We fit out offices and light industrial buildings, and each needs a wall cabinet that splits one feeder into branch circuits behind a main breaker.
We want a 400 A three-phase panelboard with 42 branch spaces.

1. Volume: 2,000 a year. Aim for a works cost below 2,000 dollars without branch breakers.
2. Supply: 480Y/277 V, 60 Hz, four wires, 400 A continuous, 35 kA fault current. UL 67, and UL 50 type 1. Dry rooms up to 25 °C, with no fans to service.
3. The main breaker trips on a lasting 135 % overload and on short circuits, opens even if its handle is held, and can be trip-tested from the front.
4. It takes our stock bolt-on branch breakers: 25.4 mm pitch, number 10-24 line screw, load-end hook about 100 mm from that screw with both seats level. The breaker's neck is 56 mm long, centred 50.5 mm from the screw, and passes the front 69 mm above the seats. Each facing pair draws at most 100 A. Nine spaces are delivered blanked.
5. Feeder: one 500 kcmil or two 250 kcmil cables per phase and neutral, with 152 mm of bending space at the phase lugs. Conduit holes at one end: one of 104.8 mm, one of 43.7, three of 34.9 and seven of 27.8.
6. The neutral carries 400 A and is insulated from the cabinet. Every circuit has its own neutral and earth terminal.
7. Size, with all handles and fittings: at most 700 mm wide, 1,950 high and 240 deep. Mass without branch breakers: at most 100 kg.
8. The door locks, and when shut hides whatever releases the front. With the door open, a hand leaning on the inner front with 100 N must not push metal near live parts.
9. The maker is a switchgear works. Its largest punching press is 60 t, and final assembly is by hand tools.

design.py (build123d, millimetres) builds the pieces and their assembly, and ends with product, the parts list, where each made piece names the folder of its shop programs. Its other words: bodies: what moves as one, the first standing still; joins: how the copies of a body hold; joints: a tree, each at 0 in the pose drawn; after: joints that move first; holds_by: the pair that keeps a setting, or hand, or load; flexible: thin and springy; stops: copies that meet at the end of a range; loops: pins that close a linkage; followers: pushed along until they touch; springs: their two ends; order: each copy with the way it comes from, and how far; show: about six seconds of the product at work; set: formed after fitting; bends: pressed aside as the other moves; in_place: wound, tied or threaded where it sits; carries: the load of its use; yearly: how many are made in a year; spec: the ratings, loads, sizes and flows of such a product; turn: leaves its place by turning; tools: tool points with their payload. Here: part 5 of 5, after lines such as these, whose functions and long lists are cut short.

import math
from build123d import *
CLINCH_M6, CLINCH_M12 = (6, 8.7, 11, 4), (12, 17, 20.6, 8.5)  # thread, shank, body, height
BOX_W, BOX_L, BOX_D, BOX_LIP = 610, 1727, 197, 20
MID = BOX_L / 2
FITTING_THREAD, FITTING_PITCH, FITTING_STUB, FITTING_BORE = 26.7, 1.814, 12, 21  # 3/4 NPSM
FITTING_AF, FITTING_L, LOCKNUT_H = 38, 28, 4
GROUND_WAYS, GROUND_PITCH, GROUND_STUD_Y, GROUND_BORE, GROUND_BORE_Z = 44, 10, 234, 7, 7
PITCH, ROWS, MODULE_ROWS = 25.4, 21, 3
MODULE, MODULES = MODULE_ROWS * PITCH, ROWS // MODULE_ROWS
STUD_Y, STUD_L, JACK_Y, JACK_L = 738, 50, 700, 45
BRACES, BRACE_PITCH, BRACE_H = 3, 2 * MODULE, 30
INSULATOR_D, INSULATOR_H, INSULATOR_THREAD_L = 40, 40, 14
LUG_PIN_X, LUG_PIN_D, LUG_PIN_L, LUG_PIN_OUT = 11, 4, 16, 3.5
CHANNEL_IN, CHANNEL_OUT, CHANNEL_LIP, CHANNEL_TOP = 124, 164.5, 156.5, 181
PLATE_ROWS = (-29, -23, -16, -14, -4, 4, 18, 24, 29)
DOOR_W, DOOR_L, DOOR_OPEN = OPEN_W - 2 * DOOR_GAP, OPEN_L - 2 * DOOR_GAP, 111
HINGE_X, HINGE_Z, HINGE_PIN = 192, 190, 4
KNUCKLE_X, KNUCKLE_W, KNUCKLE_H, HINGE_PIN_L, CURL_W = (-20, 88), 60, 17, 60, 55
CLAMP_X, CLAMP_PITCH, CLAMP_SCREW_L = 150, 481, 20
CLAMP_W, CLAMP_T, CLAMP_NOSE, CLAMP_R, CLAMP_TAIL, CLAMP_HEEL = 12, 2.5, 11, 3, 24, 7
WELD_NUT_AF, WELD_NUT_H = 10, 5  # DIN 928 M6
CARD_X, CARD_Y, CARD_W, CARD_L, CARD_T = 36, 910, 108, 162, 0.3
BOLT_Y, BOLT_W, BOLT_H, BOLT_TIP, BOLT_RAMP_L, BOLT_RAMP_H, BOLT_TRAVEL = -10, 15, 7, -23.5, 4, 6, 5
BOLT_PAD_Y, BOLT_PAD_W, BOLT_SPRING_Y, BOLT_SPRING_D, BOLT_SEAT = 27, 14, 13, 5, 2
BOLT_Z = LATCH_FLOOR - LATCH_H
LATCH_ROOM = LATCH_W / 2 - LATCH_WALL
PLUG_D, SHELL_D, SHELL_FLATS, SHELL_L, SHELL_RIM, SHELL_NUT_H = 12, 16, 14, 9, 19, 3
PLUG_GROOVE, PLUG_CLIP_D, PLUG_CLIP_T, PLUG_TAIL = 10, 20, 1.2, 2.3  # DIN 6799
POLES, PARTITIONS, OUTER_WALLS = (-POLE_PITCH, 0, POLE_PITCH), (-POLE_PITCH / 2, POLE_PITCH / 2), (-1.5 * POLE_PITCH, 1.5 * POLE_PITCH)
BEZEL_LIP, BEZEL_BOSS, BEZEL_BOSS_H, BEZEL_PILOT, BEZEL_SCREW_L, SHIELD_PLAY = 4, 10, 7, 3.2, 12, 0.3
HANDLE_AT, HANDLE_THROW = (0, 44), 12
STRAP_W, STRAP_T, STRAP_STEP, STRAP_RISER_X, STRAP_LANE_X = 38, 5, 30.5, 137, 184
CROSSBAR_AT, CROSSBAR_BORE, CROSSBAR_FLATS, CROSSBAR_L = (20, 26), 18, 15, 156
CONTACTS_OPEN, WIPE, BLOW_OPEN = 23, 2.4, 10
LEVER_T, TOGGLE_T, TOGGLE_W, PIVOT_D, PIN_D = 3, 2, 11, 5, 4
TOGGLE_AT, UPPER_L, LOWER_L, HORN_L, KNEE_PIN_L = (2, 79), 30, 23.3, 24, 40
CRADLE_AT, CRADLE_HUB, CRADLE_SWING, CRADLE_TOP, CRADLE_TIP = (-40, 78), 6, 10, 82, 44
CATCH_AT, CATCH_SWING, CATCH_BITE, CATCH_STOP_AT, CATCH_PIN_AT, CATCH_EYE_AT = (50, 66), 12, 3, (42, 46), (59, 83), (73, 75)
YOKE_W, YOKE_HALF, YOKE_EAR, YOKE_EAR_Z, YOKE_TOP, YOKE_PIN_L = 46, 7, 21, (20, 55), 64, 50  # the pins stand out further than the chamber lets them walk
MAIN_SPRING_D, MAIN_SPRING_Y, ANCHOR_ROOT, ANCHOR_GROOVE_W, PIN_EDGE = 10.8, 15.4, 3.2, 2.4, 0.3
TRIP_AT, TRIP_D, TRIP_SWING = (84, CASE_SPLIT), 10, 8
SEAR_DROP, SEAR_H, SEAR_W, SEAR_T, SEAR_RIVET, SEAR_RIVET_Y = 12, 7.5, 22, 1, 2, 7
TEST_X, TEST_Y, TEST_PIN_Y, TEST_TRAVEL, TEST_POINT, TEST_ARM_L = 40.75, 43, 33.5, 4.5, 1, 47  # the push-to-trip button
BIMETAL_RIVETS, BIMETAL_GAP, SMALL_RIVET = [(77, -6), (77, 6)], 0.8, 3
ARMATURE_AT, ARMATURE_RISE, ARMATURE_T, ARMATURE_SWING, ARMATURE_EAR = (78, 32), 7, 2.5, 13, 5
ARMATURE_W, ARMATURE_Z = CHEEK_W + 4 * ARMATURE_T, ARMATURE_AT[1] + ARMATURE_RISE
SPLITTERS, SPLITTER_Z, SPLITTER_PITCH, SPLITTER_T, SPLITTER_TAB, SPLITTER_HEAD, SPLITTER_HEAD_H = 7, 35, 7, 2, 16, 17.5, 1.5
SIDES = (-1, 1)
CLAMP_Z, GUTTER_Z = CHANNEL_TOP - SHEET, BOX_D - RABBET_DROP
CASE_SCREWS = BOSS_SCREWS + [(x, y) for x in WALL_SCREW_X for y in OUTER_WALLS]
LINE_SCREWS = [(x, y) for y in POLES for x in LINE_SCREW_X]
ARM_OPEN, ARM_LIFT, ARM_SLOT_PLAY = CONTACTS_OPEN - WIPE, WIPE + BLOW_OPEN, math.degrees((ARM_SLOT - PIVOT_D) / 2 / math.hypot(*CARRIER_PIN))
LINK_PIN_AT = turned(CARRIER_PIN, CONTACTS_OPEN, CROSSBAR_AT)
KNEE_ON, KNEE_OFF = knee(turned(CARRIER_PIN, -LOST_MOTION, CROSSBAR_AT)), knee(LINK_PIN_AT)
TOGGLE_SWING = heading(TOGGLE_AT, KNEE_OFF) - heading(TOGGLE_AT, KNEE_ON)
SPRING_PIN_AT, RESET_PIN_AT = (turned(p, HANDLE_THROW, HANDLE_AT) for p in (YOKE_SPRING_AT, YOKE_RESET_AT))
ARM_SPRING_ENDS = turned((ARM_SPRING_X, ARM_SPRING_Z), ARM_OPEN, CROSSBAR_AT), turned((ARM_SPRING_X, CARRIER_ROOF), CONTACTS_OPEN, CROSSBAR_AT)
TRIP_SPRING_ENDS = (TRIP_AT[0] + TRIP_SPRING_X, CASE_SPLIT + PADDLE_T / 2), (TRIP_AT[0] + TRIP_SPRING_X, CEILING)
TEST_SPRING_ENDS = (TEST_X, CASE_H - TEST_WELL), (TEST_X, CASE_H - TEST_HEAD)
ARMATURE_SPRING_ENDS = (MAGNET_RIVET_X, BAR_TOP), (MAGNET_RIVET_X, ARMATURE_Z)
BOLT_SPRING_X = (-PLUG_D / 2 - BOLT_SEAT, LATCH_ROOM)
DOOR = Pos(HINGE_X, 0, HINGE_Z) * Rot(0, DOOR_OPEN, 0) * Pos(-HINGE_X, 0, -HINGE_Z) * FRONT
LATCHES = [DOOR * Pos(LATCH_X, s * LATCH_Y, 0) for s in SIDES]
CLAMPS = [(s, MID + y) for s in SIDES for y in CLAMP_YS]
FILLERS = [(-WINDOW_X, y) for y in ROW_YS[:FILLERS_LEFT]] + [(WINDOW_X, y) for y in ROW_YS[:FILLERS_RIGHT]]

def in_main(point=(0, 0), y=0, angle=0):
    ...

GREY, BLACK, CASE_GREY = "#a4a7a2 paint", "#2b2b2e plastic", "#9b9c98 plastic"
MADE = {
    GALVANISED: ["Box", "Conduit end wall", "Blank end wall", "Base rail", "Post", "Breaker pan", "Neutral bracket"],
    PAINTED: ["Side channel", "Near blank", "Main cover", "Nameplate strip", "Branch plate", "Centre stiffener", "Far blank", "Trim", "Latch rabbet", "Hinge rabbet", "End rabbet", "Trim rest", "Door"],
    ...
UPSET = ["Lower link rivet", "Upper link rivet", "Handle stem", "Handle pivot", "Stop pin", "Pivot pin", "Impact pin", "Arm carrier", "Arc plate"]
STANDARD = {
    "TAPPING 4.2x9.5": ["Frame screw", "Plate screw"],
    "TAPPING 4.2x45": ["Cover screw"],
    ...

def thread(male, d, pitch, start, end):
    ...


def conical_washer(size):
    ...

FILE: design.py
def copies(name, last, first=1):
    return [f"{name}-{k}" for k in range(first, last + 1)]


def share(name, each, k):
    """The copies that belong to the k-th pole or latch."""
    return copies(name, each * k, each * (k - 1) + 1)


def spot(place):
    return [round(v, 3) for v in place.position]


def way(place, vector):
    return [round(v, 5) for v in (place * Pos(vector)).position - place.position]


def put(names, source=(0, 0, 1), travel=60):
    return {"put": [names] if isinstance(names, str) else names, "from": list(source), "travel": travel}


def each(names, source=(0, 0, 1), travel=60):
    return [put(name, source, travel) for name in names]


def group(name, first, *steps):
    return {"group": name, "steps": [{"put": [first]}, *steps]}


def pivot(name, on, moves, point, y=0, **more):
    return {"name": name, "type": "hinge", "on": on, "moves": moves, "at": spot(in_main(point, y)), "axis": [0, 1, 0], **more}


def main_spring(copy, bodies, ends, y=0):
    return {"copy": copy, "from": [bodies[0], spot(in_main(ends[0], y))], "to": [bodies[1], spot(in_main(ends[1], y))]}


def stop(joint, at, *between):
    return {"joint": joint, "at": at, "between": list(between)}


ABOVE, BELOW, LEFT, RIGHT, NEAR, FAR = (0, 0, 1), (0, 0, -1), (-1, 0, 0), (1, 0, 0), (0, -1, 0), (0, 1, 0)
OUTSIDE, INSIDE, BOLT_BACK = way(DOOR, ABOVE), way(DOOR, BELOW), way(DOOR, RIGHT)
ARM_UP, ARM_DOWN, YOKE_UP = way(Rot(0, ARM_OPEN, 0), ABOVE), way(Rot(0, ARM_OPEN, 0), BELOW), way(Rot(0, HANDLE_THROW, 0), ABOVE)
TWO, THREE, FOUR, EIGHT = (range(1, count + 1) for count in (2, 3, 4, 8))
HANDLE_ON, HANDLE_TRIPPED, HANDLE_RESET, TOGGLE_ON, TOGGLE_TRIPPED = -2 * HANDLE_THROW, -13.1, -1.5, round(TOGGLE_SWING, 2), 20
SEAR_RELEASE, CATCH_HOME = round(math.degrees(SEAR_T / SEAR_DROP), 1), -2.5
FRAME_PINS, FRAME_PLATES = [*copies("Stop pin", 3), *copies("Pivot pin", 2), *copies("Impact pin", 2)], ["Near frame plate-1", "Far frame plate-1"]
RABBETS, CHANNELS = {-1: "Latch rabbet-1", 1: "Hinge rabbet-1"}, dict(zip(SIDES, copies("Side channel", 2)))
CLAMP_FREE = round(180 + math.degrees((CHANNEL_LIP - CLAMP_X - CLAMP_W / 2) / (CLAMP_TAIL + CLAMP_T / 2)), 1)
SHUNT = {"bought": "flexible laminated copper shunt 130 mm2, foils 24 x 0.05, press-welded ends", "material": "copper", "finish": "copper"}
LOCK = {"bought": "wafer lock cylinder 16 x 23, quarter turn, keyed alike", "material": "zinc", "finish": "chrome"}


def pole_steps(k):
    rivet = [] if k == 2 else [put(f"Carrier rivet-{(k + 1) // 2}", FAR)]
    return [
        group(f"armature {k}", f"Armature-{k}", put(f"Seat rivet-{k}")),
        group(f"pole {k}", f"Contact arm-{k}", put(f"Moving contact-{k}", ARM_DOWN), put([f"Shunt end-{k}", f"Shunt-{k}"], RIGHT), put(f"Heater-{k}", RIGHT), put(f"Load terminal-{k}"),
              put(f"Contact spring-{k}", ARM_UP), put(f"Arm carrier-{k}"), *rivet,
              put(f"Bimetal-{k}"), put(f"Armature bracket-{k}", BELOW), put(share("Bimetal rivet", 2, k)),
              put(f"Magnet yoke-{k}", BELOW), put(f"Magnet rivet-{k}"), put(f"Armature spring-{k}"), put(f"@armature {k}"), put(f"Armature rivet-{k}", FAR)),
        group(f"line {k}", f"Line terminal-{k}", put(f"Fixed contact-{k}"), put(f"Flux plate-{k}", FAR), put(f"Arc runner-{k}"), put(f"Contact rest-{k}", FAR),
              put(f"Lug-{k}"), put(f"Lug pin-{k}", BELOW), put(f"Lug washer-{k}", BELOW), put(f"Lug bolt-{k}", BELOW), put(share("Lug screw", 2, k))),
        group(f"chute {k}", f"Chute side-{2 * k - 1}", put(share("Arc plate", SPLITTERS, k), FAR), put(f"Chute side-{2 * k}", FAR)),
    ]


def latch_steps(k):
    return [put(f"Latch body-{k}", OUTSIDE), {"put": [f"Latch bolt-{k}"], "path": [way(DOOR, (-BOLT_TIP - LATCH_ROOM, 0, 0)), way(DOOR, (0, 0, 40))]},
            put(share("Bolt spring", 2, k), OUTSIDE), put(f"@lock {k}", OUTSIDE),
            {**put(f"Lock clip-{k}", BOLT_BACK, 30), "turn": {"at": spot(LATCHES[k - 1]), "axis": OUTSIDE, "angle": -90}}]


def strap_steps(phase, pole, bar):
    return [{"put": [f"Main strap {phase}-1"], "path": [[0, 0, STRAP_STEP + 2 * STRAP_T], [30, 0, 0], [0, 0, 100]]},
            put([f"Load washer-{pole}", f"Bus washer-{bar}"], ABOVE, 120), put([f"Load bolt-{pole}", f"Bus bolt-{bar}"], ABOVE, 150)]


def comb_steps(comb, bar, screws, side):
    return [put(comb, side), put(bar, ABOVE, 110), put(share("Comb screw", 2, screws), side, 80)]


product = {
    "name": "400 A three-phase panelboard",
    "yearly": 2000,
    "pieces": {
        **{name: {"folder": name.lower().replace(" ", "_"), "material": material, "finish": finish, **({"set": True} if name in UPSET else {})} for (material, finish), names in MADE.items() for name in names},
        **{name: {"bought": size} for size, names in STANDARD.items() for name in names},
        "Armature rivet": {"bought": f"RIVET {SMALL_RIVET}x{ARMATURE_W:g}", "material": "brass C260", "finish": "brass"},  # a pivot: only its end is spun over
        "Yoke pin": {"bought": f"hardened dowel pin {PIN_D} m6 x {YOKE_PIN_L}, steel, ISO 8734", "material": "hardened steel, 60 HRC", "finish": "ground steel"},
        "Lug pin": {"bought": f"slotted spring pin ISO 8752 {LUG_PIN_D} x {LUG_PIN_L}, heavy duty", "material": "spring steel", "finish": "blackened steel"},
        "Hinge pin": {"bought": f"coiled spring pin ISO 8750 {HINGE_PIN} x {HINGE_PIN_L}, standard duty", "material": "spring steel", "finish": "zinc steel"},
        "Lock clip": {"bought": f"DIN6799 {PLUG_GROOVE}", "finish": "blackened steel"},
        "Line washer": conical_washer(4),
        "Ground washer": conical_washer(6),
        "Connector washer": conical_washer(6),
        "Neutral washer": conical_washer(8),
        "Lug washer": conical_washer(10),
        "Load washer": conical_washer(10),
        "Bus washer": conical_washer(12),
        "Bolt cap": {"bought": "silicone rubber cap V0, bore 28, 13 high, wall 2, drawn stretched over its washer", "material": "silicone rubber", "finish": BLACK, "grams": 4.5},
        "Escutcheon screw": {"bought": f"countersunk thread-forming screw 4 x {BEZEL_SCREW_L}, slotted", "material": "steel", "finish": "zinc steel", "threads": [thread(True, 4, -1.8, -2, -BEZEL_SCREW_L)]},
        "Clamp screw": {"bought": f"hex flange screw M6 x {CLAMP_SCREW_L} with cross recess, class 8.8, zinc plated", "material": "steel, class 8.8", "finish": "zinc steel", "threads": [thread(True, 6, 1, -2, -CLAMP_SCREW_L)]},
        "Bus nut": {"bought": "self-clinching nut, thread M12 x 1.75, for a hole of 17", "material": "steel", "finish": "zinc steel", "threads": [thread(False, 12, 1.75, 0, CLINCH_M12[3])]},
        "Clamp nut": {"bought": "square weld nut M6, DIN 928, unplated", "material": "mild steel S235", "finish": "zinc steel", "threads": [thread(False, 6, 1, 0, -WELD_NUT_H)]},  # plated with its clamp
        "Interior stud": {"bought": f"weld stud M8 x {STUD_L}, ISO 13918 PT, steel 4.8, copper plated", "material": "mild steel S235", "finish": "copper plated steel", "grams": 16, "threads": [thread(True, 8, 1.25, 2, STUD_L)]},
        "Neutral insulator": {"bought": "busbar insulator 40 high M8", "material": "BMC with brass inserts", "finish": "red plastic", "grams": 79.2,
                              "threads": [thread(False, 8, 1.25, INSULATOR_H, INSULATOR_H - INSULATOR_THREAD_L), thread(False, 8, 1.25, 0, INSULATOR_THREAD_L)]},
        "Conduit connector": {"bought": "compression connector for 3/4 in steel tubing", "material": "steel", "finish": "chrome", "threads": [thread(True, FITTING_THREAD, FITTING_PITCH, 0, -FITTING_STUB)]},
        "Conduit locknut": {"bought": "conduit locknut 3/4 in", "material": "steel", "finish": "zinc steel", "threads": [thread(False, FITTING_THREAD, FITTING_PITCH, 0, LOCKNUT_H)]},
        "Shunt": {**SHUNT, "flexible": True},
        "Shunt end": SHUNT,
        "Lock shell": {**LOCK, "threads": [thread(True, SHELL_D, 1, 0, -SHELL_L)]},
        "Lock plug": LOCK,
        "Lock nut": {"bought": "thin panel nut M16 x 1", "material": "steel", "finish": "zinc steel", "threads": [thread(False, SHELL_D, 1, 0, SHELL_NUT_H)]},
        "Directory pouch": {"bought": "self-adhesive clear pouch 160 x 162", "material": "PVC", "finish": "clear"},
        "Directory card": {"bought": "circuit directory card 108 x 162", "material": "card", "finish": "#d9cfc6 paint"},
    },
    "bodies": {
        "frame": [],
        "door": ["Door-1", *copies("Hinge strap", 3), "Directory pouch-1", "Directory card-1", *copies("Latch body", 2), *copies("Latch face", 2), *copies("Lock shell", 2), *copies("Lock nut", 2), *copies("Bolt spring", 4)],
        **{f"bolt {k}": [f"Latch bolt-{k}"] for k in TWO},
        **{f"plug {k}": [f"Lock plug-{k}", f"Lock clip-{k}"] for k in TWO},
        **{f"clamp {k}": [f"Trim clamp-{k}", f"Clamp nut-{k}", f"Clamp screw-{k}", f"Clamp spring-{k}", f"Clamp sleeve-{k}"] for k in EIGHT},
        "handle": ["Handle-1", "Handle yoke-1", "Handle stem-1", "Spring bar-1", "Yoke pin-1"],
        "cradle": ["Cradle-1"],
        "catch": ["Cradle catch-1"],
        "upper links": [*copies("Upper link", 2), "Upper link rivet-1"],
        "lower links": [*copies("Lower link", 2), "Lower link rivet-1", "Knee pin-1"],
        "crossbar": ["Crossbar-1", *copies("Crossbar bush", 2), *copies("Arm carrier", 3), *copies("Carrier rivet", 2), *copies("Contact spring", 3)],
        **{f"arm {k}": [f"Contact arm-{k}", f"Moving contact-{k}", f"Shunt end-{k}"] for k in THREE},
        "trip bar": ["Trip bar-1", "Sear-1", *copies("Sear rivet", 2), *copies("Calibration screw", 3)],
        "trip button": ["Trip button-1"],
        **{f"armature {k}": [f"Armature-{k}", f"Armature rivet-{k}", f"Seat rivet-{k}"] for k in THREE},
    },
    "joins": [
        *[[name, "Box-1", "weld"] for name in copies("Interior stud", 4)],
        *[[name, "Box-1", "press"] for name in copies("Ground stud", 4)],
        *[[name, f"Base rail-{k}", "press"] for k in TWO for name in share("Jacking nut", 2, k)],
        *[[f"Bus nut-{k}", f"Bus bar-{k}", "press"] for k in THREE],
        ["Bolt cap-1", "Bus washer-3", "press"],  # stretched over the washer's rim
        *[[name, "Branch plate-1", "press"] for name in copies("Number button", 2 * ROWS)],  # a bead swells behind the plate
        *[[name, "Branch plate-1", "snap"] for name in copies("Filler", len(FILLERS))],
        *[[name, "Trim-1", "weld"] for name in ("Latch rabbet-1", "Hinge rabbet-1", *copies("End rabbet", 2), *copies("Trim rest", 2), *copies("Hinge bracket", 3))],  # spot welds
        *[[f"Hinge pin-{k}", f"Hinge bracket-{k}", "press"] for k in THREE],
        *[[name, "Door-1", "weld"] for name in copies("Hinge strap", 3)],  # projection welds
        *[[f"Clamp nut-{k}", f"Trim clamp-{k}", "weld"] for k in EIGHT],  # projection welds
        ["Centre stiffener-1", "Branch plate-1", "weld"],  # spot welds
        ["Directory pouch-1", "Door-1", "glue"],
        ["Directory card-1", "Directory pouch-1", "rests"],
        *[[f"Latch body-{k}", "Door-1", "snap"] for k in TWO],
        *[[f"Latch face-{k}", f"Latch body-{k}", "weld"] for k in TWO],  # ultrasonic
        *[[f"{name}-{k}", f"Line terminal-{k}", "solder"] for k in THREE for name in ("Fixed contact", "Arc runner", "Flux plate")],  # silver brazed between electrodes
        *[[f"{name}-{k}", f"Contact arm-{k}", "solder"] for k in THREE for name in ("Moving contact", "Shunt end")],  # brazed likewise
        *[[f"{name}-{k}", f"Heater-{k}", "solder"] for k in THREE for name in ("Shunt", "Load terminal")],  # brazed likewise
        *[[name, "Breaker base-1", "glue"] for name in copies("Screw seal", 3)],
        *[[plate, side, "stake"] for k in THREE for plate in share("Arc plate", SPLITTERS, k) for side in share("Chute side", 2, k)],
        *[[name, plate, "stake"] for k, plate in zip(TWO, FRAME_PLATES) for name in (*FRAME_PINS, f"Handle pivot-{k}")],
        *[[name, "Crossbar-1", "crimp"] for name in copies("Arm carrier", 3)],  # the flats take the torque
        *[[f"{link} rivet-1", name, "stake"] for link in ("Lower link", "Upper link") for name in copies(link, 2)],
        ["Handle stem-1", "Handle yoke-1", "stake"],
        *[["Knee pin-1", name, "press"] for name in copies("Lower link", 2)],
        *[[name, "Handle yoke-1", "press"] for name in ("Spring bar-1", "Yoke pin-1")],
        ["Handle-1", "Handle yoke-1", "press"],  # a push fit; the escutcheon keeps it on its stem
        *[[f"Lug pin-{k}", f"Lug-{k}", "press"] for k in FOUR],
        *[[f"Lock clip-{k}", f"Lock plug-{k}", "snap"] for k in TWO],
    ],
    "joints": [
        {"name": "door", "type": "hinge", "on": "frame", "moves": "door", "at": [HINGE_X, MID, HINGE_Z], "axis": [0, 1, 0], "range": [-DOOR_OPEN, 0],
         "after": {f"latch {k}": BOLT_TRAVEL for k in TWO}, "holds_by": "hand"},
        *[{"name": f"latch {k}", "type": "slide", "on": "door", "moves": f"bolt {k}", "at": spot(place * Pos(-LATCH_ROOM, 0, BOLT_Z + BOLT_H / 2)), "axis": BOLT_BACK, "range": [0, BOLT_TRAVEL]} for k, place in zip(TWO, LATCHES)],
        *[{"name": f"key {k}", "type": "hinge", "on": "door", "moves": f"plug {k}", "at": spot(place), "axis": OUTSIDE, "range": [0, 90], "holds_by": [f"Lock shell-{k}", f"Lock plug-{k}"]} for k, place in zip(TWO, LATCHES)],
        *[{"name": f"clamp {k}", "type": "hinge", "on": "frame", "moves": f"clamp {k}", "at": [s * CLAMP_X, y, GUTTER_Z], "axis": ABOVE, "range": [0, CLAMP_FREE], "holds_by": [f"Clamp spring-{k}", RABBETS[s]]}
          for k, (s, y) in zip(EIGHT, CLAMPS)],  # clockwise to the stop at 0; from there the screw turns on in its nut and draws the clamp tight
        pivot("main handle", "frame", "handle", HANDLE_AT, range=[HANDLE_ON, 0]),
        pivot("trip bar", "frame", "trip bar", TRIP_AT, range=[-TRIP_SWING, 0]),
        {"name": "push to trip", "type": "slide", "on": "frame", "moves": "trip button", "at": spot(in_main(TEST_SPRING_ENDS[0], TEST_Y)), "axis": BELOW, "range": [0, TEST_TRAVEL]},
        *[pivot(f"armature {k}", "frame", f"armature {k}", ARMATURE_AT, y, range=[0, ARMATURE_SWING]) for k, y in zip(THREE, POLES)],
        pivot("catch", "frame", "catch", CATCH_AT, range=[CATCH_HOME, CATCH_SWING], after={"armature 2": ARMATURE_SWING}),
        pivot("cradle", "frame", "cradle", CRADLE_AT, range=[-CRADLE_SWING, 0], after={"main handle": HANDLE_ON, "toggle": TOGGLE_TRIPPED, "armature 2": ARMATURE_SWING, "catch": CATCH_SWING}),
        pivot("toggle", "cradle", "upper links", TOGGLE_AT, range=[0, TOGGLE_ON], after={"main handle": HANDLE_ON, "cradle": 0}),
        pivot("knee", "upper links", "lower links", KNEE_OFF),
        pivot("contacts", "frame", "crossbar", CROSSBAR_AT),
        *[pivot(f"wipe {k}", "crossbar", f"arm {k}", CROSSBAR_AT, y, range=[0, ARM_LIFT]) for k, y in zip(THREE, POLES)],  # past the wipe when a short circuit lifts the arm
    ],
    "loops": [{"between": ["lower links", "crossbar"], "at": spot(in_main(LINK_PIN_AT)), "axis": [0, 1, 0]}],
    "followers": [
        *[{"joint": f"wipe {k}", "between": [f"Moving contact-{k}", f"Fixed contact-{k}"], "toward": -1} for k in THREE],
        {"joint": "trip bar", "between": ["Trip bar-1", *copies("Armature", 3), "Trip button-1"], "toward": 1},
    ],
    "stops": [
        *[stop("door", 0, f"Hinge strap-{k}", f"Hinge bracket-{k}") for k in THREE],
        stop("door", -DOOR_OPEN, "Door-1", "Latch rabbet-1"),
        *[stop(f"latch {k}", 0, f"Latch bolt-{k}", f"Latch body-{k}") for k in TWO],
        *[stop(f"latch {k}", BOLT_TRAVEL, f"Latch bolt-{k}", f"Lock plug-{k}") for k in TWO],
        *[stop(f"clamp {k}", at, f"Trim clamp-{k}", CHANNELS[s]) for k, (s, _) in zip(EIGHT, CLAMPS) for at in (0, CLAMP_FREE)],
        stop("main handle", 0, "Handle yoke-1", "Stop pin-1"),
        stop("main handle", HANDLE_ON, "Handle yoke-1", "Impact pin-1"),
        stop("toggle", 0, "Contact arm-2", "Impact pin-2"),
        stop("toggle", TOGGLE_ON, "Upper link-1", "Impact pin-1"),
        stop("cradle", -CRADLE_SWING, "Cradle-1", "Impact pin-1"),
        stop("catch", CATCH_SWING, "Cradle catch-1", "Stop pin-2"),
        stop("catch", CATCH_HOME, "Cradle catch-1", "Cradle-1"),
        stop("trip bar", 0, "Trip bar-1", "Cradle catch-1"),
        stop("trip bar", -TRIP_SWING, "Trip bar-1", "Breaker cover-1"),
        stop("push to trip", 0, "Trip button-1", "Escutcheon-1"),
        stop("push to trip", TEST_TRAVEL, "Trip button-1", "Breaker cover-1"),
        *[stop(f"armature {k}", 0, f"Armature-{k}", f"Armature bracket-{k}") for k in THREE],
        *[stop(f"armature {k}", ARMATURE_SWING, f"Armature-{k}", f"Magnet yoke-{k}") for k in THREE],
    ],
    "springs": [
        *[main_spring(f"Main spring-{k}", ("lower links", "handle"), (KNEE_OFF, SPRING_PIN_AT), s * MAIN_SPRING_Y) for k, s in zip(TWO, SIDES)],
        *[main_spring(f"Contact spring-{k}", (f"arm {k}", "crossbar"), ARM_SPRING_ENDS, y) for k, y in zip(THREE, POLES)],
        *[main_spring(f"Armature spring-{k}", ("frame", f"armature {k}"), ARMATURE_SPRING_ENDS, y) for k, y in zip(THREE, POLES)],
        main_spring("Catch spring-1", ("frame", "catch"), (CATCH_PIN_AT, CATCH_EYE_AT)),
        main_spring("Trip spring-1", ("trip bar", "frame"), TRIP_SPRING_ENDS),
        main_spring("Button spring-1", ("frame", "trip button"), TEST_SPRING_ENDS, TEST_Y),
        *[{"copy": name, **{end: [body, spot(place * Pos(x, s * BOLT_SPRING_Y, BOLT_Z + BOLT_SPRING_D / 2))] for end, body, x in zip(("from", "to"), (f"bolt {k}", "door"), BOLT_SPRING_X)}}
          for k, place in zip(TWO, LATCHES) for name, s in zip(share("Bolt spring", 2, k), SIDES)],
    ],
    "bends": [[f"Shunt-{k}", f"{name}-{k}"] for k in THREE for name in ("Shunt end", "Contact arm")],  # the loop follows its end on the arm's tail
    # Nothing is driven. The one supply is the installer's feeder, 480Y/277 V, 400 A: phases A, B and C end in lugs 3, 2 and 1, the neutral in lug 4, earth in the ground lug.
    # From there on the current runs in bars, so the panel leaves the works without a cable.
    # The box is earthed by the ground lug, the rails by their studs, the dead front by its tapping screws, the trim by its clamps on bare lands, and the door by its hinge pins.
    # In service it hangs on a wall by the four holes in its back, and every open space has a branch breaker or a filler before it is made live.
    "carries": [{"on": copies("Breaker ledge", 2 * MODULES), "newtons": 80}],  # 42 branch poles
    "order": [
        *[step for k in THREE for step in pole_steps(k)],
        group("cradle", "Cradle-1", put("Upper link rivet-1", FAR), put("Upper link-1", NEAR), put("Upper link-2", FAR)),
        group("toggle", "@pole 2", put("Lower link rivet-1", FAR), put("Lower link-1", NEAR), put("Lower link-2", FAR), put("@cradle"), put("Knee pin-1", FAR), put("Crossbar-1", FAR, 100)),
        group("trip bar", "Trip bar-1", put("Sear-1", LEFT), put(copies("Sear rivet", 2) + copies("Calibration screw", 3), RIGHT)),
        group("yoke", "Handle yoke-1", put("Handle stem-1", YOKE_UP), put(["Spring bar-1", "Yoke pin-1"], FAR)),
        *[group(f"plate {k}", plate, put(f"Handle pivot-{k}", side, 10)) for k, plate, side in zip(TWO, FRAME_PLATES, (FAR, NEAR))],
        group("mechanism", "@plate 1", put(FRAME_PINS, FAR), put(["Pivot sleeve-1", "Pivot sleeve-3"], FAR), put("Cradle catch-1", FAR), put("@toggle", FAR, 120),
              put(["Pivot sleeve-2", "Pivot sleeve-4"], FAR), put("Catch spring-1", FAR, 10), put("@plate 2", FAR), put("@yoke", YOKE_UP), put(copies("Main spring", 2), RIGHT, 5),
              put("Crossbar bush-1", NEAR, 80), put("Crossbar bush-2", FAR, 80), put("@pole 1", NEAR), put("@pole 3", FAR)),
        group("main breaker", "Breaker base-1", put([f"@line {k}" for k in THREE], ABOVE, 100), put(copies("Line washer", len(LINE_SCREWS)), BELOW), put(copies("Line screw", len(LINE_SCREWS)), BELOW),
              {"put": copies("Screw seal", 3), "in_place": "poured"}, put(copies("Phase barrier", 2), ABOVE, 100), put(copies("Load nut", 3), ABOVE, 100), put("@mechanism", ABOVE, 100), put(copies("Frame screw", 4) + copies("Terminal screw", 3), ABOVE, 120),
              put([f"@chute {k}" for k in THREE], ABOVE, 120), put(copies("Vent plate", 3) + copies("Arc hood", 3), ABOVE, 100),
              {**put("@trip bar"), "turn": {"at": spot(in_main(TRIP_AT)), "axis": [0, 1, 0], "angle": -TRIP_SWING}}, put("Trip spring-1"), put("Handle-1", YOKE_UP),
              put("Breaker cover-1", ABOVE, 130), put(copies("Cover screw", len(CASE_SCREWS)), ABOVE, 80), put("Button spring-1"), put("Trip button-1"), put("Escutcheon-1"), put(copies("Escutcheon screw", 2)),
              put("Breaker liner-1", BELOW), put("Breaker pan-1", BELOW), put(copies("Breaker mounting screw", 4), BELOW)),
        group("neutral", "Neutral cross bar-1", put(copies("Neutral bar", 2)), put("Lug-4"), put("Lug pin-4", BELOW), put("Lug washer-4", BELOW), put("Neutral lug bolt-1", BELOW), put(share("Lug screw", 2, 4)),
              put(copies("Neutral washer", 6, 5)), put(copies("Cross bar bolt", 2), ABOVE, 80), put(copies("Cross bar washer", 2), BELOW), put(copies("Cross bar nut", 2), BELOW),
              put(copies("Neutral wire screw", 2 * ROWS))),
        *[group(f"jack {k}", f"Jacking screw-{k}", put(f"Jacking locknut-{k}", BELOW)) for k in FOUR],
        *[group(f"bus {k}", f"Bus bar-{k}", put(f"Bus nut-{k}", BELOW)) for k in THREE],
        group("interior", "Base rail-1", put(copies("Bus support", 2)), put("Base rail-2", BELOW), put(copies("Jacking nut", 4), BELOW), put(copies("Support screw", 4)),
              put([f"@bus {k}" for k in THREE]), put(copies("Bus screw", 6)), put(copies("Bus brace", BRACES), BELOW), put(copies("Brace screw", 2 * BRACES), BELOW),
              put("@main breaker", ABOVE, 100), put(copies("Pan screw", 4), ABOVE, 160),
              *strap_steps("C", 1, 3), put("Bolt cap-1"), *strap_steps("B", 2, 2), *strap_steps("A", 3, 1),
              *comb_steps("Strap comb-1", "Comb bar-1", 1, FAR), *comb_steps("Strap comb-2", "Comb bar-2", 2, RIGHT),
              *comb_steps("Short comb-1", "Short comb bar-1", 3, FAR), *comb_steps("Short comb-2", "Short comb bar-2", 4, RIGHT),
              *each(copies("Branch barrier", MODULES)), put(copies("Connector spacer", MODULES)), put(copies("Centre connector", MODULES)),
              put(copies("Outer connector", 2 * MODULES)), put(copies("Connector washer", ROWS)),
              put(copies("Centre connector screw", MODULES) + copies("Outer connector screw", 2 * MODULES), ABOVE, 80),
              *each(copies("Breaker ledge", 2 * MODULES), ABOVE, 100), put(copies("Ledge screw", 2 * MODULES), ABOVE, 100),
              put(copies("Neutral bracket", 4)), put(copies("Bracket screw", 8)), put(copies("Neutral insulator", 4)), put(copies("Insulator bolt", 4), BELOW),
              put("@neutral", ABOVE, 130), put(copies("Neutral washer", 4)), put(copies("Neutral bolt", 4)),
              put(copies("Post", 8), ABOVE, 160), put(copies("Post screw", 8), ABOVE, 160), put([f"@jack {k}" for k in FOUR])),
        group("dead front", "Branch plate-1", put("Centre stiffener-1", BELOW), put(copies("Side channel", 2), BELOW), *each(["Near blank-1", "Main cover-1", "Nameplate strip-1", "Far blank-1"]),
              put(copies("Plate screw", 2 * len(PLATE_ROWS))), put(copies("Number button", 2 * ROWS)), *each(copies("Filler", len(FILLERS)))),
        *[group(f"hinge {k}", f"Hinge bracket-{k}", put(f"Hinge strap-{k}", LEFT), put(f"Hinge pin-{k}", FAR, 80)) for k in THREE],
        *[group(f"lock {k}", f"Latch face-{k}", put([f"Lock shell-{k}", f"Lock plug-{k}"], OUTSIDE), put(f"Lock nut-{k}", INSIDE)) for k in TWO],
        *[group(f"clamp {k}", f"Trim clamp-{k}", put(f"Clamp nut-{k}", BELOW), put(f"Clamp sleeve-{k}")) for k in EIGHT],
        group("front", "Trim-1", *[{"put": [f"@hinge {k}"], "path": [[0, 0, -1], [-70, 0, 0], [0, 0, -60]]} for k in THREE],
              put(["Latch rabbet-1", "Hinge rabbet-1"], BELOW), put(copies("End rabbet", 2) + copies("Trim rest", 2), BELOW), put("Door-1", RIGHT, 150),
              *latch_steps(1), *latch_steps(2), put("Directory pouch-1", INSIDE), put("Directory card-1", FAR, CARD_L),
              put(copies("Clamp screw", 8)), put(copies("Clamp spring", 8), BELOW), put([f"@clamp {k}" for k in EIGHT], BELOW)),
        {"put": ["Box-1"]},
        put(copies("Interior stud", 4), ABOVE, 210),
        put(copies("Ground stud", 4), BELOW),
        put(["Ground bar-1", "Ground lug-1"], ABOVE, 210),
        put(copies("Ground washer", 4), ABOVE, 210),
        put([*copies("Ground nut", 4), *copies("Ground wire screw", GROUND_WAYS), "Ground lug screw-1"], ABOVE, 210),
        put("Conduit end wall-1", NEAR),
        put(share("End wall screw", 2, 1), LEFT),
        put(share("End wall screw", 2, 2), RIGHT),
        put("Conduit connector-1", NEAR),
        put("Conduit locknut-1", FAR, 40),
        put(copies("Rail standoff", 4), ABOVE, 210),
        put("@interior", ABOVE, 210),
        put(copies("Wing nut", 4), ABOVE, 180),
        put("@dead front", ABOVE, 80),
        put(copies("Dead front screw", 8)),
        put("@front", FAR, BOX_L),  # on site the box has both end walls, and the front is hooked on from before it with its clamps turned aside
        put("Blank end wall-1", FAR),
        put(share("End wall screw", 2, 3), LEFT),
        put(share("End wall screw", 2, 4), RIGHT),
    ],
    "show": [
        # Switch on
        {"move": {"main handle": HANDLE_ON}, "seconds": 0.5},
        {"move": {"toggle": TOGGLE_ON, "cradle": 0}, "seconds": 0.2},
        # Shut and lock the door
        {"move": {"latch 1": BOLT_TRAVEL, "latch 2": BOLT_TRAVEL}, "seconds": 0.2},
        {"move": {"door": -DOOR_OPEN}, "seconds": 1.3},
        {"move": {"latch 1": 0, "latch 2": 0}, "seconds": 0.2},
        {"move": {"key 1": 90, "key 2": 90}, "seconds": 0.3},
        # Unlock and open it
        {"move": {"key 1": 0, "key 2": 0}, "seconds": 0.3},
        {"move": {"latch 1": BOLT_TRAVEL, "latch 2": BOLT_TRAVEL}, "seconds": 0.2},
        {"move": {"door": 0}, "seconds": 1.3},
        {"move": {"latch 1": 0, "latch 2": 0, "armature 2": ARMATURE_SWING}, "seconds": 0.2},
        {"move": {"catch": CATCH_SWING}, "seconds": 0.2},
        {"move": {"cradle": -CRADLE_SWING, "toggle": TOGGLE_TRIPPED}, "seconds": 0.2},
        {"move": {"main handle": HANDLE_TRIPPED}, "seconds": 0.2},
        # Reset to OFF
        {"move": {"main handle": HANDLE_RESET, "cradle": 0, "toggle": 0}, "seconds": 0.6},
        {"move": {"main handle": 0, "catch": 0}, "seconds": 0.2},
        {"move": {"armature 2": 0}, "seconds": 0.2},
    ],
    "spec": {
        "volts": 480, "amps": 400, "hz": 60, "ka": 35, "watts_lost": 240, "cooling": "AN",
        "hot": {name: 105 for name in copies("Heater", 3)},  # at 400 A and 40 C round the breaker
        "grams": 85000,
        "size": [BOX_L + FITTING_L, None, None],
        "mates": [
            *[[name, "bar end 40"] for name in copies("Bus bar", 3)],
            ["Conduit end wall-1", "UL 50 conduit holes, 3/4 to 3-1/2 in"],
            ["Centre connector-1", "bolt-on branch breaker, 1 in pitch"],
            ["Lug-1", "cable to 500 kcmil"],
        ],
        "work": [
            {"drive": "toggle", "by": "spring", "out": "contacts", "travel": CONTACTS_OPEN},
            {"drive": "push to trip", "by": "finger", "out": "trip bar", "travel": SEAR_RELEASE},
        ],
        "swap": {"pull": [0, 0, 1], "grip": "Trim-1", "release": "clamp 1", "live": False, "tools": True},  # all eight clamps are released
    },
}
